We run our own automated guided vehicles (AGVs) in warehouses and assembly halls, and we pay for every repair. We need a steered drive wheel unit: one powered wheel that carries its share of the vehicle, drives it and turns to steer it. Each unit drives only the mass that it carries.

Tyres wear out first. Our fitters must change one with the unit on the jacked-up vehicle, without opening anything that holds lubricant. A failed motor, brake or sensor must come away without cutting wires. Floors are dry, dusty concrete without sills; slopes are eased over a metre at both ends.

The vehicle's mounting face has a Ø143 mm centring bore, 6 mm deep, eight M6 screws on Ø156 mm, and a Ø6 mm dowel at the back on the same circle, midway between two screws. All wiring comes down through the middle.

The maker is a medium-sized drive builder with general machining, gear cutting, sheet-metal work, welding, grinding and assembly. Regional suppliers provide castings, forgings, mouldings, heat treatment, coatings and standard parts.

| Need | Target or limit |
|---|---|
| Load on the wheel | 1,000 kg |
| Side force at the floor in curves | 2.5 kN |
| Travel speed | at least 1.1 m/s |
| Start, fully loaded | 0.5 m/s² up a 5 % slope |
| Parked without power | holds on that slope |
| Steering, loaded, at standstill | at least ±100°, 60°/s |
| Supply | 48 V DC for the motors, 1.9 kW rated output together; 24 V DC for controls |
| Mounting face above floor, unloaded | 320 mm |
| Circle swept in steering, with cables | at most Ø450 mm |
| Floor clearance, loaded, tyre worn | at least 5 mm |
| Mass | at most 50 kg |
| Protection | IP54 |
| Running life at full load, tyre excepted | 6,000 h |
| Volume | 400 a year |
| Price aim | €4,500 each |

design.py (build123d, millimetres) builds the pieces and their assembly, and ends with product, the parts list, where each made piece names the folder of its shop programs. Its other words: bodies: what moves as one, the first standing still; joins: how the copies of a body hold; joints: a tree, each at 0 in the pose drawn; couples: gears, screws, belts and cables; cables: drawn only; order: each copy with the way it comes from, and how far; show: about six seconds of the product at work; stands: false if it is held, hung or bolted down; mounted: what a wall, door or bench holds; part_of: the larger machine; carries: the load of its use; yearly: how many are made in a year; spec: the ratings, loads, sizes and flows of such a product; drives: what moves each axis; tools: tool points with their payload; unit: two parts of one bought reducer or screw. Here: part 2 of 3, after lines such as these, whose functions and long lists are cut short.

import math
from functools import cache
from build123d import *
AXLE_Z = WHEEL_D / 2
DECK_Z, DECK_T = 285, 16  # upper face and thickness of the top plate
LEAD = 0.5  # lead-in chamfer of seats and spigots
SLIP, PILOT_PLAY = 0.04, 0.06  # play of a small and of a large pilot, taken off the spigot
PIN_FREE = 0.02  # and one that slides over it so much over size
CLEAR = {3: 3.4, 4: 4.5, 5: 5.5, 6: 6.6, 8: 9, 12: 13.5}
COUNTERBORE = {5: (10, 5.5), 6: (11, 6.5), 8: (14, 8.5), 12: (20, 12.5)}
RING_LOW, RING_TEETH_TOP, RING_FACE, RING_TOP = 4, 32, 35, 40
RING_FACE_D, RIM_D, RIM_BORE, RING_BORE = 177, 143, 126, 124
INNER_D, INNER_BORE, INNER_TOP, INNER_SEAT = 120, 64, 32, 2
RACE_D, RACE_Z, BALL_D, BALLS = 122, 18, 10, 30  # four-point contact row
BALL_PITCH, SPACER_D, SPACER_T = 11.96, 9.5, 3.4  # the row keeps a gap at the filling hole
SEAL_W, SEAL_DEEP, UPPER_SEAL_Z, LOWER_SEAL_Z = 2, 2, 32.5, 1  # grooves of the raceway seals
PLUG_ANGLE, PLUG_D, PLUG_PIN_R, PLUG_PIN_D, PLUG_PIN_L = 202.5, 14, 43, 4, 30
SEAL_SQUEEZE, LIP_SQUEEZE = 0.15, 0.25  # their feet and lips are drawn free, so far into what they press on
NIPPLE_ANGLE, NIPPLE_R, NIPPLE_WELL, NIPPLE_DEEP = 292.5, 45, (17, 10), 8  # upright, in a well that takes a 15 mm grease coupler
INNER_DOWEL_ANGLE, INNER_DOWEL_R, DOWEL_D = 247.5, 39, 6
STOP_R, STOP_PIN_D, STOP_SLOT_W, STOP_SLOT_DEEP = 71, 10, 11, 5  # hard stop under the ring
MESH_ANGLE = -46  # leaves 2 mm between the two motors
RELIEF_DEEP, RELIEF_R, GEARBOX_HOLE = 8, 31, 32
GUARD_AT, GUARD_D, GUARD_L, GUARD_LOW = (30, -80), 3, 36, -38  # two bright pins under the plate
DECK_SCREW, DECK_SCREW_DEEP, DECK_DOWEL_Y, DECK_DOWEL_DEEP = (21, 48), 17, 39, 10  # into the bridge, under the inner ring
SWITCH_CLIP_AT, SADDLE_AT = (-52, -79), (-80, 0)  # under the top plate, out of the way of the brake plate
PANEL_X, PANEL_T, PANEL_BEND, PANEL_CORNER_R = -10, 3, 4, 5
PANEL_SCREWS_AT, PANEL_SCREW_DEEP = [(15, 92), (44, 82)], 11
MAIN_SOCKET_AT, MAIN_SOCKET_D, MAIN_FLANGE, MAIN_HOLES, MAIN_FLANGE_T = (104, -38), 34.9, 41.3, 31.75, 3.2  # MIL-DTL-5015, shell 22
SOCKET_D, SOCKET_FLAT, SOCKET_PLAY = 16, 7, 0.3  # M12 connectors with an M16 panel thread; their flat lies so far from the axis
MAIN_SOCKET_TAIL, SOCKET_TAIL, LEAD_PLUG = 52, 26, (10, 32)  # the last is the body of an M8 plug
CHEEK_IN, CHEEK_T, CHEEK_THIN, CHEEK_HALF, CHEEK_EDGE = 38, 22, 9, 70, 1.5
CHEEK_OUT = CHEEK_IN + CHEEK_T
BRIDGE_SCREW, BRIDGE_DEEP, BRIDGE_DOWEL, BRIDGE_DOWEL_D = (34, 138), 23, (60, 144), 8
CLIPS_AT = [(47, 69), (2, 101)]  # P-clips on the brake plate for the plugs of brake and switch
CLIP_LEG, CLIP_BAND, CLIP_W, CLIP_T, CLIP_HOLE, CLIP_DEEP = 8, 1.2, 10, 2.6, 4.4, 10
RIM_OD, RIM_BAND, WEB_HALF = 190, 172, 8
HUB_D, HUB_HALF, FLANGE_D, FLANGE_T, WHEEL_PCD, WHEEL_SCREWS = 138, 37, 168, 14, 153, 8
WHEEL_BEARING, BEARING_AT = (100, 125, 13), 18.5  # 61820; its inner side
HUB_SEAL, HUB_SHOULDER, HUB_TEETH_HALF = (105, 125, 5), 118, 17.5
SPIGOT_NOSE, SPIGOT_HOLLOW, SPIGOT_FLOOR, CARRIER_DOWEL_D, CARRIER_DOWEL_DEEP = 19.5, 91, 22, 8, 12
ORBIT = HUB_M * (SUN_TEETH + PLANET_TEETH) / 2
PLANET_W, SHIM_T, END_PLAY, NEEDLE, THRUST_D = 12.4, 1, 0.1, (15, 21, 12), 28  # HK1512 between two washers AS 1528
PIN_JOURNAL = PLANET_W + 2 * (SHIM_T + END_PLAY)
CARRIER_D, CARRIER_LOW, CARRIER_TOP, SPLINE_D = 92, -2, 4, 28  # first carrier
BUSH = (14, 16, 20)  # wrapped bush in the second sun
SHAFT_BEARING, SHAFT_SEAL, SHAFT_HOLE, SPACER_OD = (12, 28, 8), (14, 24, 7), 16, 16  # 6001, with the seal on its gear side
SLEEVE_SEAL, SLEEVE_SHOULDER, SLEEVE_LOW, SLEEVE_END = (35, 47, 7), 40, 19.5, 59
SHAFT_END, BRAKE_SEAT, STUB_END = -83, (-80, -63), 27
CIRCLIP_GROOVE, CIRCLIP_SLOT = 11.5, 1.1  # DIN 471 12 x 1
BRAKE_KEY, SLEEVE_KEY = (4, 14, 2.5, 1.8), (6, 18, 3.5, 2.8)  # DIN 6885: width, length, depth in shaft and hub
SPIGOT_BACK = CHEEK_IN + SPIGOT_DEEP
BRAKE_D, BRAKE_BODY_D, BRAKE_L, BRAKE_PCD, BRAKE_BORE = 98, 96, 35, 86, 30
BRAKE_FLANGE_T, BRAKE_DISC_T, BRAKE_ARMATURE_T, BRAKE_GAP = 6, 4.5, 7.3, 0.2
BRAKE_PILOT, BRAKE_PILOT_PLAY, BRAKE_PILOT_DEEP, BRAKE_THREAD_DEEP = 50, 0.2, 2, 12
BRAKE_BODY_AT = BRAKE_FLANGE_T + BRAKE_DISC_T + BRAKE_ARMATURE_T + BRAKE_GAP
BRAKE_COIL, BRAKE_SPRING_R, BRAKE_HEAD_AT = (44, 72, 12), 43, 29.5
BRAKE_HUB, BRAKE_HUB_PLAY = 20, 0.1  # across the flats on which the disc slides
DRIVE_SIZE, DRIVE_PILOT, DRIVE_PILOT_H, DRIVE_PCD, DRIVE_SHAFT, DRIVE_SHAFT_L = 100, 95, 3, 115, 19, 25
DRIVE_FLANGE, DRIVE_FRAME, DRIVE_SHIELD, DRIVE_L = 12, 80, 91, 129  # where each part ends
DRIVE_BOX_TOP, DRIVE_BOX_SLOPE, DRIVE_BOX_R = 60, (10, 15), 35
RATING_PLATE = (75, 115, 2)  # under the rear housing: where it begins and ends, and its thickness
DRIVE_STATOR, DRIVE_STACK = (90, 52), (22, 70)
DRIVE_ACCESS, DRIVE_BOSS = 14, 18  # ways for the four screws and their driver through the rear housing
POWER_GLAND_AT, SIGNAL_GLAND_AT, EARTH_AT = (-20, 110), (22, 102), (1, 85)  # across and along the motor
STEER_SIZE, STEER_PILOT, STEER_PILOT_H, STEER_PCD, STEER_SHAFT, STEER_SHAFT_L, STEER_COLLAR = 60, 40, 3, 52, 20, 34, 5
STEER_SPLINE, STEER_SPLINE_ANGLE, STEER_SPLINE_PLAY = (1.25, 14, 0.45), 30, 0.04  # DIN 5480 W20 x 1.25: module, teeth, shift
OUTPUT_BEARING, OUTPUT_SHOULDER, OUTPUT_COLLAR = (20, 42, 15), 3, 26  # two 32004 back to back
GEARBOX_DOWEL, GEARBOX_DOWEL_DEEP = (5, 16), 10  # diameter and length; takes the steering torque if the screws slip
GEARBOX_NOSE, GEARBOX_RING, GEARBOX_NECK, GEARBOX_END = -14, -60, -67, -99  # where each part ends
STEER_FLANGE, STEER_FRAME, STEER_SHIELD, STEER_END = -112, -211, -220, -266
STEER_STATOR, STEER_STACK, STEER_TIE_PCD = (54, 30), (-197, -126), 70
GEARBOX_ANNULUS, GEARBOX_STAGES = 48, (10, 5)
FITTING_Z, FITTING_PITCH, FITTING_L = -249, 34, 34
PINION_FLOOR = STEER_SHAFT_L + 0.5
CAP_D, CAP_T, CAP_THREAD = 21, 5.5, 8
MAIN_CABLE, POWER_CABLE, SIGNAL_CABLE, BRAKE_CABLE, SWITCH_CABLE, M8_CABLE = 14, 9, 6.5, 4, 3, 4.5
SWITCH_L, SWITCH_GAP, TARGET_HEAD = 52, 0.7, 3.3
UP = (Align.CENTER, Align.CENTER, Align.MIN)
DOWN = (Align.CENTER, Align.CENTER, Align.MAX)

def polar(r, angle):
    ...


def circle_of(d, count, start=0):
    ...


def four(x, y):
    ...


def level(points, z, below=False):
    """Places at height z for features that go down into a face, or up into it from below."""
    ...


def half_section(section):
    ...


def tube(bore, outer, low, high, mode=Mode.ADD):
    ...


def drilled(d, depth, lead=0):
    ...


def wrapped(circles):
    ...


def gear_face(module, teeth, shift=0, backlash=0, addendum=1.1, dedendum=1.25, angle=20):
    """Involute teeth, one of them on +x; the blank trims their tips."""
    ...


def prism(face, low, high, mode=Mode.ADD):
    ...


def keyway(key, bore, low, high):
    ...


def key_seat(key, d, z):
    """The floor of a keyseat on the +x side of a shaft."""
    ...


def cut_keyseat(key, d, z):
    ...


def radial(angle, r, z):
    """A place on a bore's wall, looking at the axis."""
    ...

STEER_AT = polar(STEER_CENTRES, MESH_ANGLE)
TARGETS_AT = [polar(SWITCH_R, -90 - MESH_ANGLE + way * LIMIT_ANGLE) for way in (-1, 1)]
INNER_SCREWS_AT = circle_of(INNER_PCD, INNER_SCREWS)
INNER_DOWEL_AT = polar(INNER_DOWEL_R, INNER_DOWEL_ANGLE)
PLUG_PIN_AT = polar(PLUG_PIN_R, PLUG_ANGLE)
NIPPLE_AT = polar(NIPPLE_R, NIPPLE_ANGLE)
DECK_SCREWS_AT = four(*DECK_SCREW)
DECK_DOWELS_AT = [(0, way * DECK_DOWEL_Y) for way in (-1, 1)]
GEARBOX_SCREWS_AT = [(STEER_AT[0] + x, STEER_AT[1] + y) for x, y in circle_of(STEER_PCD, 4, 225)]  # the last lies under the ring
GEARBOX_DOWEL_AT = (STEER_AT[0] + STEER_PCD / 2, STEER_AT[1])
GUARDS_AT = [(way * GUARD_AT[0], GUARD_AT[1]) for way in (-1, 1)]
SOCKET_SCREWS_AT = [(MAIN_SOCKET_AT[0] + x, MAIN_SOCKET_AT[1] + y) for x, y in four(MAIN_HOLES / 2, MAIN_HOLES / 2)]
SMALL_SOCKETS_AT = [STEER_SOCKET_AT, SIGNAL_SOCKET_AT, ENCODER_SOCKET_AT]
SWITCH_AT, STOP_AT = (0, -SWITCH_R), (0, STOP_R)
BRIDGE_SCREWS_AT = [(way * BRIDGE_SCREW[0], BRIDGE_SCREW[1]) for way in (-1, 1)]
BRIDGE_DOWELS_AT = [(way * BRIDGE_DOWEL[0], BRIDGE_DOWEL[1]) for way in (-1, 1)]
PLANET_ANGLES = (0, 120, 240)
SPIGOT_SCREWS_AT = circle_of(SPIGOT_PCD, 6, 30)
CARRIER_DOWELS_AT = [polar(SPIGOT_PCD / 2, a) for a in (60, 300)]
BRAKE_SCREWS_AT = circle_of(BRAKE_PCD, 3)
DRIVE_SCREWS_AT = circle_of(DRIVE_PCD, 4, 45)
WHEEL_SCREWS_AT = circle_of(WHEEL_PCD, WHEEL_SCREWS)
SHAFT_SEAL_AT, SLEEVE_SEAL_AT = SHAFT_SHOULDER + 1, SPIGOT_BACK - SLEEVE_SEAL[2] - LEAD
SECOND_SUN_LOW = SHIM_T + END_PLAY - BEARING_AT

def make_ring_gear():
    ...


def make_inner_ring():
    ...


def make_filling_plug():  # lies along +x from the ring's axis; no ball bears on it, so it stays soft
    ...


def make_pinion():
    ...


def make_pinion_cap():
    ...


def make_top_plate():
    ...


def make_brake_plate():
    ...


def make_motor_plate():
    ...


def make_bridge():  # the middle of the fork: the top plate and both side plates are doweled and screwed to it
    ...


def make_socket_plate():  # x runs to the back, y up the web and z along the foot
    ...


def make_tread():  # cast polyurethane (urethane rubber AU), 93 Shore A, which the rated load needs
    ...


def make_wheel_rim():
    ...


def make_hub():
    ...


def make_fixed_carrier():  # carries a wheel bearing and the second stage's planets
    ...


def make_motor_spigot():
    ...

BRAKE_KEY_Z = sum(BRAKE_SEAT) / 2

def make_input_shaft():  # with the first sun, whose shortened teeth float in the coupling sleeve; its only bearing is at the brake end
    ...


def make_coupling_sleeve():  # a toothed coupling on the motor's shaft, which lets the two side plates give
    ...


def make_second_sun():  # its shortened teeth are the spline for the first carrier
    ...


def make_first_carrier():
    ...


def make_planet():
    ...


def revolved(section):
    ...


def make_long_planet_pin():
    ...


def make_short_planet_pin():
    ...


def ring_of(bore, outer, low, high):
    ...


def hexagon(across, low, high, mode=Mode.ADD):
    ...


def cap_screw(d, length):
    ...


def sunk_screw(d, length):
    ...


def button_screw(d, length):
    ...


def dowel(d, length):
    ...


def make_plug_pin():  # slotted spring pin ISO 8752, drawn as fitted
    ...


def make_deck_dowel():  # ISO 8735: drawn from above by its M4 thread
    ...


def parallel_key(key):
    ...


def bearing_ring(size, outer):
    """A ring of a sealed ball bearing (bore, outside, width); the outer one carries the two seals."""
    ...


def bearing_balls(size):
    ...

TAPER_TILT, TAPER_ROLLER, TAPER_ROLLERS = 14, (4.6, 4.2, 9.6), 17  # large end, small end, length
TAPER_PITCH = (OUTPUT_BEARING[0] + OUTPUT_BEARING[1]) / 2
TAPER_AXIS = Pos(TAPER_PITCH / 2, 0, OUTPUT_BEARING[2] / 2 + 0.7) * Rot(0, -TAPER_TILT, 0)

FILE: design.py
@cache
def taper_ring(outer):
    """The cup or the cone of a taper roller bearing; the cone's large end is on z = 0."""
    (bore, outside, width), (large, small, length) = OUTPUT_BEARING, TAPER_ROLLER
    track = [(way * (d + 0.06), z * (length + 0.2) / 2) for way, d, z in ((-1, large, -1), (1, large, -1), (1, small, 1), (-1, small, 1))]
    section = ([(TAPER_PITCH + 6.5, 3), (outside, 3, 0.2), (outside, width, 0.5), (TAPER_PITCH + 1.5, width)] if outer
               else [(bore, 0, 0.5), (TAPER_PITCH + 1.5, 0), (TAPER_PITCH + 1.5, 2.5), (TAPER_PITCH - 6, width), (bore, width, 0.2)])
    with BuildPart() as ring:
        revolve(half_section(section), Axis.Z)
        revolve(TAPER_AXIS * half_section(track), Axis.Z, mode=Mode.SUBTRACT)
    return ring.part


@cache
def taper_rollers():
    large, small, length = TAPER_ROLLER
    with BuildPart() as rollers:
        revolve(TAPER_AXIS * half_section([(0.6, -1), (2, -1), (2, 1), (0.6, 1)]), Axis.Z)  # cage
        with Locations([Rot(0, 0, 360 * k / TAPER_ROLLERS) * TAPER_AXIS for k in range(TAPER_ROLLERS)]):
            Cone(large / 2, small / 2, length)
    return rollers.part


@cache
def lip_seal(size):
    """A rotary seal (shaft, outside, width) with its back on z = 0."""
    shaft, outside, width = size
    room = outside - shaft
    shape = [(0.25, 0), (1, 0), (1, 1), (0.75, 1), (0.75, 0.3), (0.35, 0.3), (0.35, 0.95), (0.22, 0.95), (0, 0.76), (0, 0.68), (0.2, 0.3)]
    return revolved([(shaft + a * room, b * width) for a, b in shape])


NEEDLE_BEARING_BORE, NEEDLE_BEARING_OD, NEEDLE_BEARING_L = NEEDLE
NEEDLE_BEARING_NEEDLE, NEEDLE_BEARING_N, NEEDLE_BEARING_WALL = 2, 20, 1  # needle diameter, needles, cup wall


def make_needle_bearing_cup():
    with BuildPart() as cup:
        Cylinder(NEEDLE_BEARING_OD / 2, NEEDLE_BEARING_L)
        fillet(cup.edges().filter_by(GeomType.CIRCLE), 0.8 * NEEDLE_BEARING_WALL)  # drawn and rolled over
        Cylinder(NEEDLE_BEARING_OD / 2 - NEEDLE_BEARING_WALL, NEEDLE_BEARING_L - 2 * NEEDLE_BEARING_WALL, mode=Mode.SUBTRACT)
        Cylinder(NEEDLE_BEARING_BORE / 2 + 0.2 * NEEDLE_BEARING_NEEDLE, NEEDLE_BEARING_L, mode=Mode.SUBTRACT)  # the lips keep the cage in
    return Pos(0, 0, NEEDLE_BEARING_L / 2) * cup.part


def make_needle_bearing_needles():
    middle, room = (NEEDLE_BEARING_BORE + NEEDLE_BEARING_NEEDLE) / 2, NEEDLE_BEARING_L - 2 * NEEDLE_BEARING_WALL
    with BuildPart() as needles:
        Cylinder(middle + 0.25 * NEEDLE_BEARING_NEEDLE, room - 0.2)  # the cage
        Cylinder(middle - 0.2 * NEEDLE_BEARING_NEEDLE, room, mode=Mode.SUBTRACT)
        with PolarLocations(middle, NEEDLE_BEARING_N):
            Cylinder(NEEDLE_BEARING_NEEDLE / 2 - 0.01, room - 0.4 * NEEDLE_BEARING_NEEDLE - 0.6)
    return Pos(0, 0, NEEDLE_BEARING_L / 2) * needles.part


def make_circlip():
    with BuildPart() as clip:
        with BuildSketch():
            with Locations((0, 0.4)):
                Circle(CIRCLIP_GROOVE / 2 + 1.5)
            with Locations((0, -CIRCLIP_GROOVE / 2 - 0.5)):
                RectangleRounded(9, 4.5, 1)
            Circle(CIRCLIP_GROOVE / 2, mode=Mode.SUBTRACT)
            Rectangle(2.6, CIRCLIP_GROOVE, align=(Align.CENTER, Align.MAX), mode=Mode.SUBTRACT)
            with Locations((-2.9, -6.9), (2.9, -6.9)):
                Circle(0.85, mode=Mode.SUBTRACT)
        extrude(amount=1)
    return clip.part


def make_ball():
    with BuildPart() as ball:
        Sphere(BALL_D / 2)
    return ball.part


def make_ball_spacer():  # between two balls; the ring's axis lies at -x
    with BuildPart() as spacer:
        faces = [(0, SPACER_T / 2), (4, SPACER_T / 2), (SPACER_D, SPACER_T / 2 - 0.5)]
        revolve(Rot(90, 0, 0) * half_section([(d, -z) for d, z in faces] + faces[::-1]), Axis.Y)
        with Locations([Vector(polar(RACE_D / 2, way * BALL_PITCH / 2)) - (RACE_D / 2, 0) for way in (-1, 1)]):
            Sphere(BALL_D / 2 + 0.03, mode=Mode.SUBTRACT)
    return spacer.part


def make_upper_seal():
    foot, z = RIM_BORE + 2 * SEAL_DEEP, UPPER_SEAL_Z
    low, high, lip = z - SEAL_SQUEEZE, z + SEAL_W + SEAL_SQUEEZE, INNER_TOP - LIP_SQUEEZE
    return revolved([(foot, low), (foot, high), (RIM_BORE, high), (RIM_BORE - 1, z + 1.2), (INNER_D - 3, lip + 1), (INNER_D - 3, lip), (INNER_D - 1.5, lip), (RING_BORE - 1, low)])


def make_lower_seal():
    foot, z = INNER_D - 2 * SEAL_DEEP, LOWER_SEAL_Z
    low, high, lip = z - SEAL_SQUEEZE, z + SEAL_W + SEAL_SQUEEZE, RING_LOW + LIP_SQUEEZE
    return revolved([(foot, low), (RING_BORE - 2, low), (RING_BORE + 5, lip - 1), (RING_BORE + 5, lip), (RING_BORE + 3, lip), (RING_BORE - 2, high), (foot, high)])


def make_grease_nipple():  # DIN 71412 A, M6
    with BuildPart() as nipple:
        revolve(half_section([(0, -5.5), (6, -5.5, 0.6), (6, 3), (4.9, 4.4), (4.9, 5.8), (6.5, 6.8), (6.5, 7.9), (3.2, 10.5), (0, 10.5)]), Axis.Z)
        hexagon(7, 0, 3)
        with Locations((0, 0, 3)):
            drilled(2.5, 9)
    return nipple.part


def make_switch():  # sensing face on z = 0
    with BuildPart() as switch:
        revolve(half_section([(SWITCH_CABLE, -SWITCH_L), (6.5, -SWITCH_L, 0.6), (6.5, 2.5 - SWITCH_L), (5.6, 3 - SWITCH_L), (6.5, 3.5 - SWITCH_L), (6.5, 6 - SWITCH_L), (5, 6 - SWITCH_L),
                              (5, 8.5 - SWITCH_L), (6.2, 8.5 - SWITCH_L), (6.2, -27), (8, -27, 0.4), (8, 0, 0.4), (0, 0), (0, 3 - SWITCH_L), (SWITCH_CABLE, 3 - SWITCH_L)]), Axis.Z)
    return switch.part


def make_switch_lamp():
    return ring_of(5, 6.4, 6 - SWITCH_L, 8.5 - SWITCH_L)


def thin_nut(d, across, high):
    with BuildPart() as nut:
        hexagon(across, 0, high)
        Hole(d / 2)
    return nut.part


def socket_shell(cable):
    """A rear-mount M12 connector on the end of a lead; the back of the panel is z = 0."""
    with BuildPart() as shell:
        revolve(half_section([(cable, -SOCKET_TAIL), (SOCKET_D - 1, -SOCKET_TAIL, 1.5), (SOCKET_D - 1, -4), (SOCKET_D, -4), (SOCKET_D, 8, 0.5), (12, 8), (12, 18, 0.5), (10, 18), (10, -16), (cable, -16)]), Axis.Z)
        with Locations((SOCKET_FLAT, 0, 0)):
            Box(2, SOCKET_D, 9, align=(Align.MIN, Align.CENTER, Align.MIN), mode=Mode.SUBTRACT)
        with BuildSketch(Plane.XY.offset(-4)):
            RegularPolygon(9.5, 6, major_radius=False)
            Circle(SOCKET_D / 2 - 1, mode=Mode.SUBTRACT)
        extrude(amount=4)
    return shell.part


def pin_insert(d, low, face, top, rows, pin_d):
    """An insulator with its rows of pins (circle, count) and its coding key."""
    with BuildPart() as insert:
        tube(0, d, low, face)
        with Locations(level([p for circle, count in rows for p in circle_of(circle, count, 180 / count)], face)):
            Cylinder(pin_d / 2, top - face - 2, align=UP)
        with Locations((0.44 * d, 0, face)):
            Box(0.1 * d, 0.12 * d, top - face - 1, align=UP)
    return insert.part


def socket_insert(rows, pin_d):
    return pin_insert(10, -16, 9, 18, rows, pin_d)


def make_main_socket():  # wall-mount receptacle with end bell and cable clamp; the back of the panel is z = 0
    with BuildPart() as socket:
        revolve(half_section([(MAIN_CABLE, -MAIN_SOCKET_TAIL), (22, -MAIN_SOCKET_TAIL, 1), (22, -42), (35, -42, 1), (35, -30, 1), (32, -30), (32, -MAIN_FLANGE_T), (MAIN_SOCKET_D, -MAIN_FLANGE_T),
                              (MAIN_SOCKET_D, 19, 0.6), (31.5, 19), (31.5, 0), (28, 0), (28, -20), (MAIN_CABLE, -20)]), Axis.Z)
        with BuildSketch():
            RectangleRounded(MAIN_FLANGE, MAIN_FLANGE, 4)
            Circle(15, mode=Mode.SUBTRACT)
            with Locations(four(MAIN_HOLES / 2, MAIN_HOLES / 2)):
                Circle(3.2 / 2, mode=Mode.SUBTRACT)
        extrude(amount=-MAIN_FLANGE_T)
    return socket.part


def lead_plug(cable, pins):
    """A moulded M8 plug; z = 0 is the middle of its grip, and its mouth looks along +z."""
    d, length = LEAD_PLUG
    with BuildPart() as plug:
        revolve(half_section([(cable, -length / 2), (cable + 2.5, -length / 2), (d, 6 - length / 2), (d, length / 2, 0.6), (8, length / 2), (8, length / 2 + 7, 0.4), (6, length / 2 + 7),
                              (6, length / 2), (0, length / 2), (0, 5 - length / 2), (cable, 5 - length / 2)]), Axis.Z)
        with Locations(level(circle_of(3.4, pins), length / 2)):
            Cylinder(0.5, 5, align=UP)
    return plug.part


def make_harness_saddle():  # the vehicle's harness is strapped to it, so that its twist ends here
    with BuildPart() as saddle:
        Box(16, 23, 9, align=UP)
        chamfer(saddle.edges().filter_by(Axis.X).group_by(Axis.Z)[-1], 2.5)
        with Locations((0, 0, CLIP_T)):
            Box(9.5, 23, 4.4, align=UP, mode=Mode.SUBTRACT)
            Cylinder(4, 9, align=UP, mode=Mode.SUBTRACT)
            drilled(CLIP_HOLE, CLIP_T)
    return saddle.part


def cable_clip(d):  # the lead runs along y, the legs along +x
    loop, bend, end = (d + CLIP_BAND) / 2, 1 + CLIP_BAND / 2, d / 2 + CLIP_LEG + CLIP_W / 2
    middle, upper = d / 2 + CLIP_BAND, CLIP_T - CLIP_BAND / 2
    fall = math.degrees(math.asin((middle - upper - bend) / (loop + bend)))
    knee = polar(loop + bend, fall)[0]
    with BuildPart() as clip:
        with BuildLine(Plane.XZ) as path:
            Line((end, CLIP_BAND / 2), (0, CLIP_BAND / 2))
            CenterArc((0, middle), loop, -90, -270 - fall)
            CenterArc((knee, upper + bend), bend, 180 - fall, 90 + fall)
            Line((knee, upper), (end, upper))
        with BuildSketch(Plane((end, 0, CLIP_BAND / 2), x_dir=(0, 1, 0), z_dir=(-1, 0, 0))):
            Rectangle(CLIP_W, CLIP_BAND)
        sweep(path=path.line)
        with Locations((d / 2 + CLIP_LEG, 0)):
            Hole(CLIP_HOLE / 2)
        fillet(clip.edges().filter_by(Axis.Z).group_by(Axis.X)[-1], 0.4 * CLIP_W)
    return clip.part


def make_cable_band():
    with BuildPart() as band:
        revolve(half_section([(MAIN_CABLE + 0.2, -4.5), (MAIN_CABLE + 7, -4.5, 1), (MAIN_CABLE + 7, 2.5), (MAIN_CABLE + 9, 2.5, 0.6), (MAIN_CABLE + 9, 4.5, 0.6), (MAIN_CABLE + 0.2, 4.5)]), Axis.Z)
    return band.part


# ---- Spring-applied brake, bought as one unit and drawn released; its springs close the air gap and clamp the disc
def make_brake_flange():
    with BuildPart() as flange:
        revolve(half_section([(BRAKE_BORE, -BRAKE_PILOT_DEEP), (BRAKE_PILOT - BRAKE_PILOT_PLAY, -BRAKE_PILOT_DEEP, LEAD), (BRAKE_PILOT - BRAKE_PILOT_PLAY, 0), (BRAKE_D - 3, 0), (BRAKE_D - 3, 2.5), (BRAKE_D, 2.5, LEAD),
                              (BRAKE_D, BRAKE_FLANGE_T, LEAD), (BRAKE_BORE, BRAKE_FLANGE_T)]), Axis.Z)
        with Locations(level(BRAKE_SCREWS_AT, BRAKE_BODY_AT)):  # spacer sleeves
            Cylinder(4, BRAKE_BODY_AT - BRAKE_FLANGE_T, align=DOWN)
            drilled(CLEAR[5], BRAKE_L)
    return flange.part


def make_brake_hub():
    low, high = (-z - CHEEK_OUT for z in BRAKE_SEAT[::-1])
    with BuildPart() as hub:
        with BuildSketch(Plane.XY.offset(low)):
            RegularPolygon(BRAKE_HUB / 2, 6, major_radius=False)
            Circle(SHAFT_BEARING[0] / 2, mode=Mode.SUBTRACT)
        extrude(amount=high - low)
        keyway(BRAKE_KEY, SHAFT_BEARING[0], low, high)
    return hub.part


def make_brake_disc():  # lined on both faces; it slides along the hub
    low, high = BRAKE_FLANGE_T + BRAKE_GAP / 2, BRAKE_FLANGE_T + BRAKE_GAP / 2 + BRAKE_DISC_T
    with BuildPart() as disc:
        tube(0, BRAKE_PCD - 10, low, high)
        tube(0, BRAKE_BORE - 2, low - 1, high + 5)
        with BuildSketch():
            RegularPolygon((BRAKE_HUB + BRAKE_HUB_PLAY) / 2, 6, major_radius=False)
        extrude(amount=BRAKE_L, mode=Mode.SUBTRACT)
    return disc.part


def make_brake_armature():
    low, high = BRAKE_BODY_AT - BRAKE_ARMATURE_T, BRAKE_BODY_AT
    with BuildPart() as armature:
        revolve(half_section([(BRAKE_BORE, low), (BRAKE_D, low, LEAD), (BRAKE_D, high, 1.5), (BRAKE_BORE, high)]), Axis.Z)
        with Locations(level(BRAKE_SCREWS_AT, high)):
            drilled(8.2, BRAKE_L)
    return armature.part


BRAKE_SPRINGS_AT = circle_of(2 * BRAKE_SPRING_R, 6, 30)
BRAKE_LEAD_Z, BRAKE_LEAD_ANGLE = BRAKE_BODY_AT + 6, -12


def make_brake_magnet():
    with BuildPart() as magnet:
        revolve(half_section([(BRAKE_BORE, BRAKE_BODY_AT), (BRAKE_BODY_D, BRAKE_BODY_AT, LEAD), (BRAKE_BODY_D, BRAKE_L, 1), (BRAKE_BORE, BRAKE_L, 1)]), Axis.Z)
        tube(*BRAKE_COIL[:2], BRAKE_BODY_AT, BRAKE_BODY_AT + BRAKE_COIL[2], Mode.SUBTRACT)
        with Locations(level(BRAKE_SCREWS_AT, BRAKE_L)):
            drilled(CLEAR[5], BRAKE_L)
            drilled(9, BRAKE_L - BRAKE_HEAD_AT)
        with Locations(level(BRAKE_SPRINGS_AT, BRAKE_BODY_AT, below=True)):
            drilled(7.4, BRAKE_COIL[2])
        with Locations(radial(BRAKE_LEAD_ANGLE, BRAKE_COIL[1] / 2 - 1, BRAKE_LEAD_Z)):
            drilled(BRAKE_CABLE, BRAKE_D / 2)
    return magnet.part


def make_brake_coil():
    return ring_of(*BRAKE_COIL[:2], BRAKE_BODY_AT + 0.5, BRAKE_BODY_AT + BRAKE_COIL[2])


def make_brake_spring():
    return ring_of(4.6, 7, 0, BRAKE_COIL[2])


# ---- The two servos, each bought as one unit
def square(size, corner):
    with BuildSketch() as plan:
        Rectangle(size, size)
        chamfer(vertices(), corner)
    return plan.sketch


def finned(size, bore, notch, grooves, width, depth):
    """Section of an extruded motor frame, with its corners cut away for the screws."""
    with BuildSketch() as plan:
        Rectangle(size, size)
        with Locations(four(size / 2, size / 2)):
            RectangleRounded(2 * notch, 2 * notch, notch / 2, mode=Mode.SUBTRACT)
        with PolarLocations(size / 2, 4):
            with Locations([(0, way * y) for y in grooves for way in (-1, 1)]):
                Rectangle(2 * depth, width, mode=Mode.SUBTRACT)
        Circle(bore / 2, mode=Mode.SUBTRACT)
    return plan.sketch


def slots(stator):
    """The twelve slots of a stator (outside, bore)."""
    inner, outer = stator[1] / 2 + 1.5, 0.43 * stator[0]
    with BuildSketch() as plan:
        with PolarLocations(0, 12):
            Polygon(polar(inner, -6), polar(outer, -9), polar(outer, 9), polar(inner, 6), align=None)
    return plan.sketch


def stator_core(stator, stack):
    with BuildPart() as core:
        tube(*stator[::-1], *stack)
        prism(slots(stator), *stack, Mode.SUBTRACT)
    return core.part


def winding(stator, stack):
    with BuildPart() as coils:
        prism(slots(stator), *stack)
        for z in (stack[0] - 8, stack[1]):
            revolve(half_section([(stator[1] + 2, z), (0.9 * stator[0], z), (0.9 * stator[0], z + 8), (stator[1] + 2, z + 8)]), Axis.Z)
    return coils.part


def magnets(stator, stack):
    """Ten poles under a retaining sleeve, half a millimetre inside the stator."""
    with BuildPart() as poles:
        tube(stator[1] - 7, stator[1] - 1, *stack)
        with Locations((0, 0, stack[0])):
            with PolarLocations(stator[1] / 2 - 3, 10):
                Box(4, 1.2, stack[1] - stack[0], align=UP, mode=Mode.SUBTRACT)
    return poles.part


def encoder_board(d):
    """Reader board on three posts; z = 0 is the end shield."""
    with BuildPart() as board:
        tube(10, d, 8, 9.6)
        with Locations(circle_of(d - 6, 3, 60)):
            Cylinder(2, 8, align=UP)
        with Locations((d / 2 - 10, 0, 8)):  # optical head
            Box(7, 8, 2.5, align=DOWN)
        with Locations((0, d / 2 - 8, 9.6), (0, 8 - d / 2, 9.6)):  # line driver and plug
            Box(12, 5, 3, align=UP)
    return board.part


def encoder_disc(d):
    return revolved([(8, 1), (14, 1), (14, 4), (d - 12, 4), (d - 12, 5), (8, 5)])


DRIVE_BEARING, STEER_BEARING = (20, 42, 11), (15, 32, 9)
DRIVE_KEY_Z = -DRIVE_SHAFT_L / 2 - 2


def make_drive_flange():
    with BuildPart() as flange:
        prism(square(DRIVE_SIZE, 5), 0, DRIVE_FLANGE)
        revolve(half_section([(DRIVE_BEARING[1] - 5, -DRIVE_PILOT_H), (DRIVE_PILOT - PILOT_PLAY, -DRIVE_PILOT_H, LEAD), (DRIVE_PILOT - PILOT_PLAY, 0), (DRIVE_BEARING[1] - 5, 0)]), Axis.Z)
        with Locations((0, 0, DRIVE_FLANGE)):
            drilled(DRIVE_BEARING[1], DRIVE_FLANGE)
        with Locations(DRIVE_SCREWS_AT):
            Hole(CLEAR[8] / 2)
    return flange.part


def make_drive_frame():
    with BuildPart() as frame:
        prism(finned(DRIVE_SIZE, DRIVE_STATOR[0], 17, [8.5 + 4.4 * k for k in range(6)], 2.4, 3.5), DRIVE_FLANGE, DRIVE_FRAME)
    return frame.part


def drive_box(wall=0):
    """Section of the rear housing, or of the room inside its wall."""
    half, top, (run, rise) = DRIVE_SIZE / 2 - wall, DRIVE_BOX_TOP - wall, DRIVE_BOX_SLOPE
    with BuildSketch() as plan:
        with BuildLine():
            Polyline((0, -half), (half - 2, -half), (half, 2 - half), (half, top - rise))
            RadiusArc((half, top - rise), (half - run, top), -DRIVE_BOX_R)
            Line((half - run, top), (0, top))
            mirror(about=Plane.YZ)
        make_face()
    return plan.sketch


def on_drive_box(at):
    return Plane((at[0], DRIVE_BOX_TOP, at[1]), x_dir=(1, 0, 0), z_dir=(0, 1, 0)).location


def make_drive_shield():
    with BuildPart() as shield:
        prism(drive_box(), DRIVE_FRAME, DRIVE_SHIELD)
        chamfer(shield.edges().group_by(Axis.Z)[-1], 0.3)
        Hole(DRIVE_BEARING[1] / 2)
        with Locations(level([(0, 38)], DRIVE_SHIELD)):  # the phase leads pass here
            drilled(MAIN_CABLE, DRIVE_SHIELD)
        with Locations(DRIVE_SCREWS_AT):
            Hole(DRIVE_ACCESS / 2)
    return shield.part


def make_drive_cover():
    with BuildPart() as cover:
        prism(drive_box(), DRIVE_SHIELD, DRIVE_L)
        chamfer(cover.edges().group_by(Axis.Z)[-1], 0.8)
        prism(drive_box(3), DRIVE_SHIELD, DRIVE_L - 3, Mode.SUBTRACT)
        with Locations(level(DRIVE_SCREWS_AT, DRIVE_SHIELD)):
            Cylinder(DRIVE_BOSS / 2, DRIVE_L - DRIVE_SHIELD - 1, align=UP)
            Hole(DRIVE_ACCESS / 2)
        for at, d in ((POWER_GLAND_AT, MAIN_CABLE), (SIGNAL_GLAND_AT, SIGNAL_CABLE)):
            with Locations(on_drive_box(at)):
                drilled(d + 1, 4)
    return cover.part


def make_rating_plate():  # with a folded lip in the frame's corner
    (begin, end, thick), half = RATING_PLATE, DRIVE_SIZE / 2
    with BuildPart() as plate:
        with Locations((-half, -half, begin)):
            Box(half, thick, end - begin, align=(Align.MIN, Align.MAX, Align.MIN))
            Box(thick, 2 * thick, DRIVE_FRAME - begin, align=(Align.MIN, Align.MIN, Align.MIN))
    return plate.part


def make_drive_rotor():
    yoke, journal = DRIVE_STATOR[1] - 7, DRIVE_BEARING[0]
    with BuildPart() as rotor:
        revolve(half_section([(0, -DRIVE_SHAFT_L), (DRIVE_SHAFT - SLIP / 2, -DRIVE_SHAFT_L, LEAD), (DRIVE_SHAFT - SLIP / 2, -1), (journal, -1), (journal, DRIVE_BEARING[2]), (journal + 5, DRIVE_BEARING[2]),
                              (journal + 5, DRIVE_STACK[0]), (yoke, DRIVE_STACK[0]), (yoke, DRIVE_STACK[1]), (journal + 5, DRIVE_STACK[1]), (journal + 5, DRIVE_FRAME), (journal, DRIVE_FRAME),
                              (journal, DRIVE_SHIELD + 1), (8, DRIVE_SHIELD + 1), (8, DRIVE_SHIELD + 7), (0, DRIVE_SHIELD + 7)]), Axis.Z)
        cut_keyseat(SLEEVE_KEY, DRIVE_SHAFT, DRIVE_KEY_Z)
    return rotor.part


def make_power_gland():
    with BuildPart() as gland:
        prism(square(25, 2), 0, 4.5)
        revolve(half_section([(0, 0), (22, 0), (22, 7), (28, 7), (28, 23, 0.6), (26, 23), (26, 34, 0.6), (0, 34)]), Axis.Z)
        hexagon(29, 8, 16)
        with Locations((0, 0, 24)):  # knurl
            with PolarLocations(13.2, 30):
                Box(1, 1, 9, align=UP, mode=Mode.SUBTRACT)
        with Locations((0, 0, 34)):
            drilled(22, 8)
            drilled(MAIN_CABLE, 34)
    return gland.part


def make_signal_gland_base():
    return revolved([(SIGNAL_CABLE, 0), (20, 0), (20, 2), (17, 3), (SIGNAL_CABLE, 3)])


def make_signal_gland():
    with BuildPart() as gland:
        revolve(half_section([(0, 3), (16, 3), (16, 12), (18, 12, 0.6), (18, 22), (14, 24), (13, 27, 0.6), (0, 27)]), Axis.Z)
        hexagon(18.5, 13, 20)
        Hole(SIGNAL_CABLE / 2)
    return gland.part


def make_signal_boot():
    return revolved([(SIGNAL_CABLE, 27), (8, 27), (8, 33), (11, 33, 1), (11, 37, 0.8), (SIGNAL_CABLE, 37)])


def make_earth_terminal():
    with BuildPart() as terminal:
        revolve(half_section([(0, 0), (9, 0), (9, 1), (5, 1), (5, 2.5), (6, 2.5), (6, 8), (8, 8), (8, 12, 0.6), (0, 12)]), Axis.Z)
        hexagon(8, 2.5, 6)
    return terminal.part


def make_earth_lug():
    with BuildPart() as lug:
        prism(wrapped([(0, 0, 4.5), (6, 12, 2)]), 1, 2.5)
        Hole(5 / 2)
    return lug.part


OUTPUT_STEP = -0.5 - OUTPUT_BEARING[2]  # where the front cup meets its shoulder
OUTPUT_SEAT = OUTPUT_STEP - OUTPUT_SHOULDER - OUTPUT_BEARING[2]
GEARBOX_SPIGOT = (54, GEARBOX_RING - 8)  # the toothed ring reaches into the adapter


def make_gearbox_nose():
    bore = OUTPUT_BEARING[1]
    with BuildPart() as nose:
        revolve(half_section([(bore, OUTPUT_SEAT), (GEARBOX_ANNULUS, OUTPUT_SEAT), (GEARBOX_ANNULUS, GEARBOX_NOSE), (STEER_SIZE, GEARBOX_NOSE, 0.3), (STEER_SIZE, 0, LEAD), (STEER_PILOT - SLIP, 0),
                              (STEER_PILOT - SLIP, STEER_PILOT_H, LEAD), (OUTPUT_COLLAR + 0.4, STEER_PILOT_H), (OUTPUT_COLLAR + 0.4, 0), (bore - 6, 0), (bore, -3), (bore, OUTPUT_STEP),
                              (bore - 5, OUTPUT_STEP), (bore - 5, OUTPUT_STEP - OUTPUT_SHOULDER), (bore, OUTPUT_STEP - OUTPUT_SHOULDER)]), Axis.Z)
        with Locations(circle_of(STEER_PCD, 4, 45)):
            drilled(5, 11)
        with Locations((STEER_PCD / 2, 0)):  # slides over the dowel in the top plate
            drilled(GEARBOX_DOWEL[0] + PIN_FREE, GEARBOX_DOWEL_DEEP)
    return nose.part


def make_gearbox_ring():
    return revolved([(GEARBOX_ANNULUS, GEARBOX_SPIGOT[1]), GEARBOX_SPIGOT, (GEARBOX_SPIGOT[0], GEARBOX_RING), (STEER_SIZE, GEARBOX_RING, 0.3), (STEER_SIZE, GEARBOX_NOSE, 0.3), (GEARBOX_ANNULUS, GEARBOX_NOSE)])


def make_gearbox_adapter():
    with BuildPart() as adapter:
        prism(square(STEER_SIZE, 4), GEARBOX_END, GEARBOX_RING)
        revolve(half_section([(0, GEARBOX_END), (77, GEARBOX_END), (80, GEARBOX_END + 1.5), (80, GEARBOX_NECK - 10), (STEER_SIZE - 0.4, GEARBOX_NECK), (STEER_SIZE - 0.4, GEARBOX_RING), (0, GEARBOX_RING)]),
                Axis.Z, mode=Mode.INTERSECT)
        chamfer(adapter.edges().group_by(Axis.Z)[0], 0.6)
        tube(0, *GEARBOX_SPIGOT, GEARBOX_RING, Mode.SUBTRACT)
        tube(0, 50, GEARBOX_END, GEARBOX_NECK - 5, Mode.SUBTRACT)
        tube(0, 26, GEARBOX_END, GEARBOX_RING, Mode.SUBTRACT)
    return adapter.part


GEARBOX_SUNS = [GEARBOX_ANNULUS / (ratio - 1) for ratio in GEARBOX_STAGES]
GEARBOX_ROWS = [(-67, -59), (-54, -40)]  # the two rows of planets, drawn at their pitch circles


def gearbox_planets(stage):
    sun, (low, high) = GEARBOX_SUNS[stage], GEARBOX_ROWS[stage]
    with Locations(level(circle_of((GEARBOX_ANNULUS + sun) / 2, 3), low)):
        Cylinder((GEARBOX_ANNULUS - sun) / 4 - 0.1, high - low, align=UP)
        Cylinder(3, high - low + 2, align=UP)


def make_gearbox_carrier():
    with BuildPart() as carrier:
        revolve(half_section([(0, GEARBOX_ROWS[0][1] + 1), (GEARBOX_ANNULUS - 4, GEARBOX_ROWS[0][1] + 1), (GEARBOX_ANNULUS - 4, GEARBOX_ROWS[1][0] - 0.2), (GEARBOX_SUNS[1], GEARBOX_ROWS[1][0] - 0.2),
                              (GEARBOX_SUNS[1], GEARBOX_ROWS[1][1] + 0.8), (0, GEARBOX_ROWS[1][1] + 0.8)]), Axis.Z)
        gearbox_planets(0)
    return carrier.part


OUTPUT_THREAD_DEEP = 19


def make_gearbox_output():
    low, front = GEARBOX_ROWS[1][1] + 1, OUTPUT_STEP + OUTPUT_BEARING[2]
    with BuildPart() as output:
        revolve(half_section([(0, low), (GEARBOX_ANNULUS - 4, low), (GEARBOX_ANNULUS - 4, OUTPUT_SEAT - 1), (OUTPUT_COLLAR, OUTPUT_SEAT - 1), (OUTPUT_COLLAR, OUTPUT_SEAT), (STEER_SHAFT, OUTPUT_SEAT),
                              (STEER_SHAFT, front), (OUTPUT_COLLAR, front), (OUTPUT_COLLAR, STEER_COLLAR, 0.3), (0, STEER_COLLAR)]), Axis.Z)
        prism(gear_face(*STEER_SPLINE, 0, 0.45, 0.65, STEER_SPLINE_ANGLE), STEER_COLLAR, STEER_SHAFT_L)
        gearbox_planets(1)
        with Locations((0, 0, STEER_SHAFT_L)):
            drilled(CAP_THREAD, OUTPUT_THREAD_DEEP)
    return output.part


STEER_TIES_AT = circle_of(STEER_TIE_PCD, 4, 45)


def steer_end(low, high):
    with BuildPart() as end:
        prism(square(STEER_SIZE, 3.5), low, high)
        chamfer(end.edges().group_by(Axis.Z)[0] + end.edges().group_by(Axis.Z)[-1], 0.6)
        tube(0, STEER_BEARING[1], low, high, Mode.SUBTRACT)
    return end.part


def make_steer_flange():
    with BuildPart() as flange:
        add(steer_end(STEER_FLANGE, GEARBOX_END))
        tube(STEER_BEARING[1] - 4, 50 - SLIP, GEARBOX_END, GEARBOX_END + 3)
    return flange.part

def make_steer_shield():
    with BuildPart() as shield:
        add(steer_end(STEER_SHIELD, STEER_FRAME))
        with Locations(level([(22, 0)], STEER_FRAME)):  # the phase leads pass here
            drilled(6, STEER_FRAME - STEER_SHIELD)
    return shield.part


def make_steer_frame():
    with BuildPart() as frame:
        prism(finned(STEER_SIZE, STEER_STATOR[0], 9, [7.5 + 3.6 * k for k in range(4)], 1.8, 2), STEER_FRAME, STEER_FLANGE)
    return frame.part


def make_steer_tie_screw():  # bright seat and screw end in a corner of the rear shield
    with BuildPart() as screw:
        with BuildSketch():
            Polygon((-3.6, -0.4), (-0.4, -3.6), (4.6, -3.6), (4.6, 1.6), (1.6, 4.6), (-3.6, 4.6), align=None)
        extrude(amount=2)
        Cylinder(2.2, 3, align=UP)
        hexagon(2.5, 1.4, 3, Mode.SUBTRACT)
    return screw.part


FITTINGS_AT = [(way * FITTING_PITCH / 2, d) for way, d in ((-1, POWER_CABLE), (1, SIGNAL_CABLE))]


def on_steer_cap(y):
    return Plane((STEER_SIZE / 2, y, FITTING_Z), x_dir=(0, 1, 0), z_dir=(1, 0, 0)).location


def make_steer_cap():
    with BuildPart() as cap:
        with BuildSketch(Plane.XY.offset(STEER_END)):
            RectangleRounded(STEER_SIZE, STEER_SIZE, 5)
        extrude(amount=STEER_SHIELD - STEER_END)
        fillet(cap.edges().group_by(Axis.Z)[0], 3)
        with BuildSketch(Plane.XY.offset(STEER_END + 2.5)):
            RectangleRounded(STEER_SIZE - 5, STEER_SIZE - 5, 3)
        extrude(amount=STEER_SHIELD - STEER_END, mode=Mode.SUBTRACT)
        for y, d in FITTINGS_AT:
            with Locations(on_steer_cap(y)):
                drilled(d, 4)
    return cap.part


def make_steer_fittings():  # two glands on one yoke
    with BuildPart() as fittings:
        with BuildSketch(Plane.XY.offset(11)):
            Rectangle(FITTING_PITCH, 14)
            with Locations([(y, 0) for y, _ in FITTINGS_AT]):
                Circle(11.5)
        extrude(amount=5)
        for y, d in FITTINGS_AT:
            with BuildSketch(Plane.XY.offset(18)):
                with Locations((y, 0)):
                    RegularPolygon(9.25, 6, major_radius=False)
            extrude(amount=5)
            with Locations((y, 0)):
                Cylinder(8.25, FITTING_L - 3, align=UP)
                Hole(d / 2)
    return fittings.part


def fitting_seal(d):
    return revolved([(d, FITTING_L - 3), (18, FITTING_L - 3, 0.8), (18, FITTING_L, 1), (d, FITTING_L)])


def make_steer_rotor():  # with the clamp hub and the first sun
    yoke, journal, front = STEER_STATOR[1] - 7, STEER_BEARING[0], GEARBOX_END - STEER_BEARING[2]
    return revolved([(0, STEER_SHIELD - 7), (8, STEER_SHIELD - 7), (8, STEER_SHIELD - 1), (journal, STEER_SHIELD - 1), (journal, STEER_FRAME), (journal + 4, STEER_FRAME), (journal + 4, STEER_STACK[0]),
                     (yoke, STEER_STACK[0]), (yoke, STEER_STACK[1]), (journal + 4, STEER_STACK[1]), (journal + 4, front), (journal, front), (journal, GEARBOX_END + 6), (32, GEARBOX_END + 6),
                     (32, GEARBOX_END + 18), (22, GEARBOX_END + 18), (22, GEARBOX_ROWS[0][0] - 0.2), (GEARBOX_SUNS[0], GEARBOX_ROWS[0][0] - 0.2), (GEARBOX_SUNS[0], GEARBOX_ROWS[0][1] + 0.8), (0, GEARBOX_ROWS[0][1] + 0.8)])


# ---- Places
FLIP = Rot(180, 0, 0)
DECK = Pos(0, 0, DECK_Z)
RING = DECK * Rot(0, 0, MESH_ANGLE)
AXLE = Plane((0, 0, AXLE_Z), x_dir=(0, 1, 0), z_dir=(1, 0, 0)).location
WHEEL = AXLE * FLIP  # the tyre and its screws come off on the brake side
DRIVE = AXLE * Pos(0, 0, CHEEK_OUT)
BRAKE = AXLE * Pos(0, 0, -CHEEK_OUT) * FLIP
GEARBOX = Pos(*STEER_AT, DECK_Z - DECK_T + RELIEF_DEEP)
OUTPUT = GEARBOX * Rot(0, 0, MESH_ANGLE)
PANEL = Plane((PANEL_X, 0, DECK_Z - DECK_T), x_dir=(0, 1, 0), z_dir=(1, 0, 0)).location
SWITCH_Z = DECK_Z + RING_LOW - TARGET_HEAD - SWITCH_GAP
SWITCH = Pos(*SWITCH_AT, SWITCH_Z)
CLIPS = [AXLE * Pos(*at, -CHEEK_OUT) * FLIP * Rot(0, 0, turn) for at, turn in zip(CLIPS_AT, (0, -90))]
SWITCH_CLIP, SADDLE = DECK * Pos(*SWITCH_CLIP_AT, -DECK_T) * Rot(0, 180, 0), DECK * Pos(*SADDLE_AT, -DECK_T) * FLIP
LEAD_PLUGS = [clip * Pos(CLIP_LEG + LEAD_PLUG[0] / 2, 0, CLIP_BAND + LEAD_PLUG[0] / 2) * Rot(way * 90, 0, 0) for clip, way in zip(CLIPS, (1, -1))]
MAIN_SOCKET, STEER_SOCKET, SIGNAL_SOCKET, ENCODER_SOCKET = (PANEL * Pos(*at, PANEL_T) * FLIP for at in (MAIN_SOCKET_AT, *SMALL_SOCKETS_AT))
PINS = [AXLE * Rot(0, 0, a) * Pos(ORBIT, 0, z) for z in (-BEARING_AT, CARRIER_TOP) for a in PLANET_ANGLES]  # second stage, then first
SPACER_ANGLES = [180 + BALL_PITCH * ((BALLS - 1) / 2 - k) for k in range(BALLS)]  # from the filling hole, in the order of filling
BALL_ANGLES = [a - BALL_PITCH / 2 for a in SPACER_ANGLES[:-1]] + [0]
WHEEL_BEARINGS = [AXLE * side * Pos(0, 0, BEARING_AT) for side in (FLIP, Pos())]
SHAFT_BEARING_PLACE = AXLE * Pos(0, 0, -SPIGOT_BACK)
DRIVE_BEARINGS = [DRIVE, DRIVE * Pos(0, 0, DRIVE_FRAME)]
STEER_BEARINGS = [GEARBOX * Pos(0, 0, z) for z in (GEARBOX_END - STEER_BEARING[2], STEER_SHIELD)]
OUTPUT_BEARINGS = [GEARBOX * Pos(0, 0, OUTPUT_STEP + OUTPUT_BEARING[2]) * FLIP, GEARBOX * Pos(0, 0, OUTPUT_SEAT)]
MAIN_BEND, MAIN_HEADING = 45, -32  # the traction cable leaves its gland in a bend towards the back of the top plate
GLAND_MOUTH = Pos((DRIVE * on_drive_box(POWER_GLAND_AT) * Pos(0, 0, 26)).position) * Rot(0, 0, MAIN_HEADING)
BAND, MAIN_CREST = (GLAND_MOUTH * Pos(-MAIN_BEND, 0, 0) * Rot(0, -angle, 0) * Pos(MAIN_BEND, 0, 0) for angle in (30, 58))


def round_lead(screw, d):
    """The place of a P-clip, from the place of its screw."""
    return screw * Pos(CLIP_LEG + d / 2, 0, 0) * Rot(0, 0, 180)


def copies(piece, places, on=Pos()):
    return [on * place * piece for place in places]


if __name__ == "__main__":
    assembly = Compound(children=[
        RING * make_ring_gear(),  # Ring gear-1
        *copies(button_screw(6, 8), level(TARGETS_AT, RING_LOW, below=True), RING),  # Target screw
        DECK * make_upper_seal(),  # Upper seal-1
        DECK * make_inner_ring(),  # Inner ring-1
        *copies(make_ball(), [Pos(*polar(RACE_D / 2, PLUG_ANGLE + a), RACE_Z) for a in BALL_ANGLES], DECK),  # Ball
        *copies(make_ball_spacer(), [Rot(0, 0, PLUG_ANGLE + a) * Pos(RACE_D / 2, 0, RACE_Z) for a in SPACER_ANGLES], DECK),  # Ball spacer
        DECK * Rot(0, 0, PLUG_ANGLE) * make_filling_plug(),  # Filling plug-1
        DECK * Pos(*PLUG_PIN_AT, INNER_TOP - 1) * make_plug_pin(),  # Plug pin-1
        DECK * make_lower_seal(),  # Lower seal-1
        DECK * Pos(*NIPPLE_AT, INNER_TOP - NIPPLE_WELL[1]) * make_grease_nipple(),  # Grease nipple-1
        *copies(cap_screw(6, 40), level(INNER_SCREWS_AT, INNER_TOP - COUNTERBORE[6][1]), DECK),  # Ring screw
        DECK * Pos(*INNER_DOWEL_AT, -12) * dowel(DOWEL_D, 40),  # Ring dowel-1
        DECK * make_top_plate(),  # Top plate-1
        DECK * Pos(*STOP_AT, -DECK_T) * dowel(STOP_PIN_D, 24),  # Stop pin-1
        *copies(dowel(GUARD_D, GUARD_L), level(GUARDS_AT, GUARD_LOW), DECK),  # Guard pin
        *copies(cap_screw(8, 20), level(DECK_SCREWS_AT, -INNER_SEAT - COUNTERBORE[8][1]), DECK),  # Deck screw
        *copies(make_deck_dowel(), level(DECK_DOWELS_AT, -DECK_T - DECK_DOWEL_DEEP), DECK),  # Deck dowel
        AXLE * make_brake_plate(),  # Brake plate-1
        AXLE * make_motor_plate(),  # Motor plate-1
        AXLE * make_bridge(),  # Bridge-1
        *copies(cap_screw(12, 30), level(BRIDGE_SCREWS_AT, COUNTERBORE[12][1] - CHEEK_OUT, below=True) + level(BRIDGE_SCREWS_AT, CHEEK_OUT - COUNTERBORE[12][1]), AXLE),  # Bridge screw
        *copies(dowel(BRIDGE_DOWEL_D, 20), level(BRIDGE_DOWELS_AT, 12 - CHEEK_IN, below=True) + level(BRIDGE_DOWELS_AT, CHEEK_IN - 12), AXLE),  # Bridge dowel
        AXLE * make_fixed_carrier(),  # Fixed carrier-1
        *copies(cap_screw(8, 20), level(SPIGOT_SCREWS_AT, COUNTERBORE[8][1] - CHEEK_OUT, below=True), AXLE),  # Carrier screw
        *copies(dowel(CARRIER_DOWEL_D, 24), level(CARRIER_DOWELS_AT, -SPIGOT_BACK - 14), AXLE),  # Carrier dowel
        AXLE * make_motor_spigot(),  # Motor spigot-1
        *copies(cap_screw(8, 25), level(SPIGOT_SCREWS_AT, SPIGOT_FLOOR + COUNTERBORE[8][1], below=True), AXLE),  # Spigot screw
        WHEEL * make_hub(),  # Hub-1
        WHEEL * make_wheel_rim(),  # Wheel rim-1
        WHEEL * make_tread(),  # Tread-1
        *copies(cap_screw(8, 30), level(WHEEL_SCREWS_AT, WEB_HALF), WHEEL),  # Wheel screw
        *copies(bearing_ring(WHEEL_BEARING, True), WHEEL_BEARINGS),  # Wheel bearing outer ring
        *copies(bearing_ring(WHEEL_BEARING, False), WHEEL_BEARINGS),  # Wheel bearing inner ring
        *copies(bearing_balls(WHEEL_BEARING), WHEEL_BEARINGS),  # Wheel bearing balls
        *copies(lip_seal(HUB_SEAL), [side * Pos(0, 0, HUB_HALF) * FLIP for side in (FLIP, Pos())], AXLE),  # Hub seal
        *copies(make_planet(), [p * Pos(0, 0, SHIM_T + END_PLAY) for p in PINS]),  # Planet
        *copies(make_needle_bearing_cup(), [p * Pos(0, 0, (PIN_JOURNAL - NEEDLE[2]) / 2) for p in PINS]),  # Needle cup
        *copies(make_needle_bearing_needles(), [p * Pos(0, 0, (PIN_JOURNAL - NEEDLE[2]) / 2) for p in PINS]),  # Needles
        *copies(ring_of(NEEDLE[0] + 0.1, THRUST_D, 0, SHIM_T), [p * Pos(0, 0, z) for z in (0, PIN_JOURNAL - SHIM_T) for p in PINS]),  # Planet shim
        *copies(make_long_planet_pin(), PINS[:3]),  # Long planet pin
        *copies(make_short_planet_pin(), PINS[3:]),  # Short planet pin
        AXLE * make_first_carrier(),  # First carrier-1
        AXLE * make_second_sun(),  # Second sun-1
        AXLE * Pos(0, 0, SECOND_SUN_LOW + 1) * ring_of(*BUSH[:2], 0, BUSH[2]),  # Sun bush-1
        *copies(ring_of(BUSH[0] + 0.1, 20, 0, SHIM_T), [Pos(0, 0, -BEARING_AT), Pos(0, 0, CARRIER_TOP)], AXLE),  # Sun shim
        AXLE * make_input_shaft(),  # Input shaft-1
        AXLE * make_coupling_sleeve(),  # Coupling sleeve-1
        DRIVE * key_seat(SLEEVE_KEY, DRIVE_SHAFT, DRIVE_KEY_Z).location * parallel_key(SLEEVE_KEY),  # Sleeve key-1
        AXLE * key_seat(BRAKE_KEY, SHAFT_BEARING[0], BRAKE_KEY_Z).location * parallel_key(BRAKE_KEY),  # Brake key-1
        AXLE * Pos(0, 0, BRAKE_SEAT[0] - 1.05) * make_circlip(),  # Circlip-1
        SHAFT_BEARING_PLACE * bearing_ring(SHAFT_BEARING, True),  # Shaft bearing outer ring-1
        SHAFT_BEARING_PLACE * bearing_ring(SHAFT_BEARING, False),  # Shaft bearing inner ring-1
        SHAFT_BEARING_PLACE * bearing_balls(SHAFT_BEARING),  # Shaft bearing balls-1
        AXLE * Pos(0, 0, SHAFT_SEAL_AT) * lip_seal(SHAFT_SEAL),  # Shaft seal-1
        AXLE * Pos(0, 0, BRAKE_SEAT[1]) * ring_of(SHAFT_BEARING[0], SPACER_OD, 0, -SPIGOT_BACK - BRAKE_SEAT[1]),  # Shaft spacer-1
        AXLE * Pos(0, 0, SLEEVE_SEAL_AT + SLEEVE_SEAL[2]) * FLIP * lip_seal(SLEEVE_SEAL),  # Sleeve seal-1
        BRAKE * make_brake_flange(),  # Brake flange-1
        BRAKE * make_brake_hub(),  # Brake hub-1
        BRAKE * make_brake_disc(),  # Brake disc-1
        BRAKE * make_brake_armature(),  # Brake armature-1
        BRAKE * make_brake_magnet(),  # Brake magnet-1
        BRAKE * make_brake_coil(),  # Brake coil-1
        *copies(make_brake_spring(), level(BRAKE_SPRINGS_AT, BRAKE_BODY_AT), BRAKE),  # Brake spring
        *copies(cap_screw(5, 40), level(BRAKE_SCREWS_AT, BRAKE_HEAD_AT), BRAKE),  # Brake screw
        DRIVE * make_drive_flange(),  # Drive flange-1
        DRIVE * make_drive_frame(),  # Drive frame-1
        DRIVE * make_drive_shield(),  # Drive shield-1
        DRIVE * make_drive_cover(),  # Drive cover-1
        DRIVE * stator_core(DRIVE_STATOR, DRIVE_STACK),  # Drive stator-1
        DRIVE * winding(DRIVE_STATOR, DRIVE_STACK),  # Drive winding-1
        DRIVE * make_drive_rotor(),  # Drive rotor-1
        DRIVE * magnets(DRIVE_STATOR, DRIVE_STACK),  # Drive magnets-1
        *copies(bearing_ring(DRIVE_BEARING, True), DRIVE_BEARINGS),  # Drive bearing outer ring
        *copies(bearing_ring(DRIVE_BEARING, False), DRIVE_BEARINGS),  # Drive bearing inner ring
        *copies(bearing_balls(DRIVE_BEARING), DRIVE_BEARINGS),  # Drive bearing balls
        DRIVE * Pos(0, 0, DRIVE_SHIELD) * encoder_board(54),  # Drive encoder board-1
        DRIVE * Pos(0, 0, DRIVE_SHIELD) * encoder_disc(54),  # Drive encoder disc-1
        DRIVE * on_drive_box(POWER_GLAND_AT) * make_power_gland(),  # Power gland-1
        DRIVE * on_drive_box(SIGNAL_GLAND_AT) * make_signal_gland_base(),  # Signal gland base-1
        DRIVE * on_drive_box(SIGNAL_GLAND_AT) * make_signal_gland(),  # Signal gland-1
        DRIVE * on_drive_box(SIGNAL_GLAND_AT) * make_signal_boot(),  # Signal boot-1
        DRIVE * on_drive_box(EARTH_AT) * make_earth_terminal(),  # Earth terminal-1
        DRIVE * on_drive_box(EARTH_AT) * Rot(0, 0, 135) * make_earth_lug(),  # Earth lug-1
        DRIVE * make_rating_plate(),  # Rating plate-1
        *copies(cap_screw(8, 25), level(DRIVE_SCREWS_AT, DRIVE_FLANGE), DRIVE),  # Drive screw
        GEARBOX * make_gearbox_nose(),  # Gearbox nose-1
        GEARBOX * make_gearbox_ring(),  # Gearbox ring-1
        GEARBOX * make_gearbox_adapter(),  # Gearbox adapter-1
        GEARBOX * make_gearbox_carrier(),  # Gearbox carrier-1
        OUTPUT * make_gearbox_output(),  # Gearbox output-1
        *copies(taper_ring(True), OUTPUT_BEARINGS),  # Gearbox bearing outer ring
        *copies(taper_ring(False), OUTPUT_BEARINGS),  # Gearbox bearing inner ring
        *copies(taper_rollers(), OUTPUT_BEARINGS),  # Gearbox bearing rollers
        GEARBOX * make_steer_flange(),  # Steer flange-1
        GEARBOX * make_steer_frame(),  # Steer frame-1
        GEARBOX * make_steer_shield(),  # Steer shield-1
        GEARBOX * make_steer_cap(),  # Steer cap-1
        *copies(make_steer_tie_screw(), [Rot(0, 0, 90 * k) * Pos(*STEER_TIES_AT[0], STEER_FRAME) for k in range(4)], GEARBOX),  # Steer tie screw
        GEARBOX * stator_core(STEER_STATOR, STEER_STACK),  # Steer stator-1
        GEARBOX * winding(STEER_STATOR, STEER_STACK),  # Steer winding-1
        GEARBOX * make_steer_rotor(),  # Steer rotor-1
        GEARBOX * magnets(STEER_STATOR, STEER_STACK),  # Steer magnets-1
        *copies(bearing_ring(STEER_BEARING, True), STEER_BEARINGS),  # Steer bearing outer ring
        *copies(bearing_ring(STEER_BEARING, False), STEER_BEARINGS),  # Steer bearing inner ring
        *copies(bearing_balls(STEER_BEARING), STEER_BEARINGS),  # Steer bearing balls
        GEARBOX * Pos(0, 0, STEER_SHIELD) * FLIP * encoder_board(44),  # Steer encoder board-1
        GEARBOX * Pos(0, 0, STEER_SHIELD) * FLIP * encoder_disc(44),  # Steer encoder disc-1
        GEARBOX * on_steer_cap(0) * make_steer_fittings(),  # Steer fittings-1
        GEARBOX * on_steer_cap(FITTINGS_AT[0][0]) * fitting_seal(POWER_CABLE),  # Power fitting seal-1
        GEARBOX * on_steer_cap(FITTINGS_AT[1][0]) * fitting_seal(SIGNAL_CABLE),  # Signal fitting seal-1
        *copies(cap_screw(5, 12), level(GEARBOX_SCREWS_AT, -COUNTERBORE[5][1]), DECK),  # Gearbox screw
        DECK * Pos(*GEARBOX_DOWEL_AT, -GEARBOX_DOWEL[1] - 0.5) * dowel(*GEARBOX_DOWEL),  # Gearbox dowel-1
        OUTPUT * make_pinion(),  # Pinion-1
        OUTPUT * Pos(0, 0, PINION_FLOOR) * make_pinion_cap(),  # Pinion cap-1
        OUTPUT * Pos(0, 0, PINION_FLOOR + CAP_T) * sunk_screw(CAP_THREAD, 20),  # Pinion screw-1
        SWITCH * make_switch(),  # Proximity switch-1
        SWITCH * make_switch_lamp(),  # Switch lamp-1
        DECK * Pos(*SWITCH_AT, -DECK_T - 4) * thin_nut(8, 13, 4),  # Switch nut-1
        PANEL * make_socket_plate(),  # Socket plate-1
        *copies(cap_screw(5, 12), level(PANEL_SCREWS_AT, -DECK_T - PANEL_T, below=True), DECK),  # Panel screw
        *copies(button_screw(3, 6), level(SOCKET_SCREWS_AT, PANEL_T + MAIN_FLANGE_T), PANEL),  # Socket screw
        MAIN_SOCKET * make_main_socket(),  # Main socket-1
        MAIN_SOCKET * pin_insert(28, -20, 0, 19, [(14, 4)], 3.6),  # Main socket insert-1
        STEER_SOCKET * socket_shell(POWER_CABLE),  # Steer socket-1
        STEER_SOCKET * socket_insert([(5.3, 4)], 1.5),  # Steer socket insert-1
        SIGNAL_SOCKET * socket_shell(SIGNAL_CABLE),  # Signal socket-1
        SIGNAL_SOCKET * socket_insert([(5.8, 9), (2.2, 3)], 0.6),  # Signal socket insert-1
        ENCODER_SOCKET * socket_shell(SIGNAL_CABLE),  # Encoder socket-1
        ENCODER_SOCKET * socket_insert([(5.5, 7), (0, 1)], 0.8),  # Encoder socket insert-1
        *copies(thin_nut(SOCKET_D, 19, 3), level(SMALL_SOCKETS_AT, 0, below=True), PANEL),  # Socket nut
        LEAD_PLUGS[0] * lead_plug(BRAKE_CABLE, 4),  # Brake plug-1
        LEAD_PLUGS[1] * lead_plug(SWITCH_CABLE, 3),  # Switch plug-1
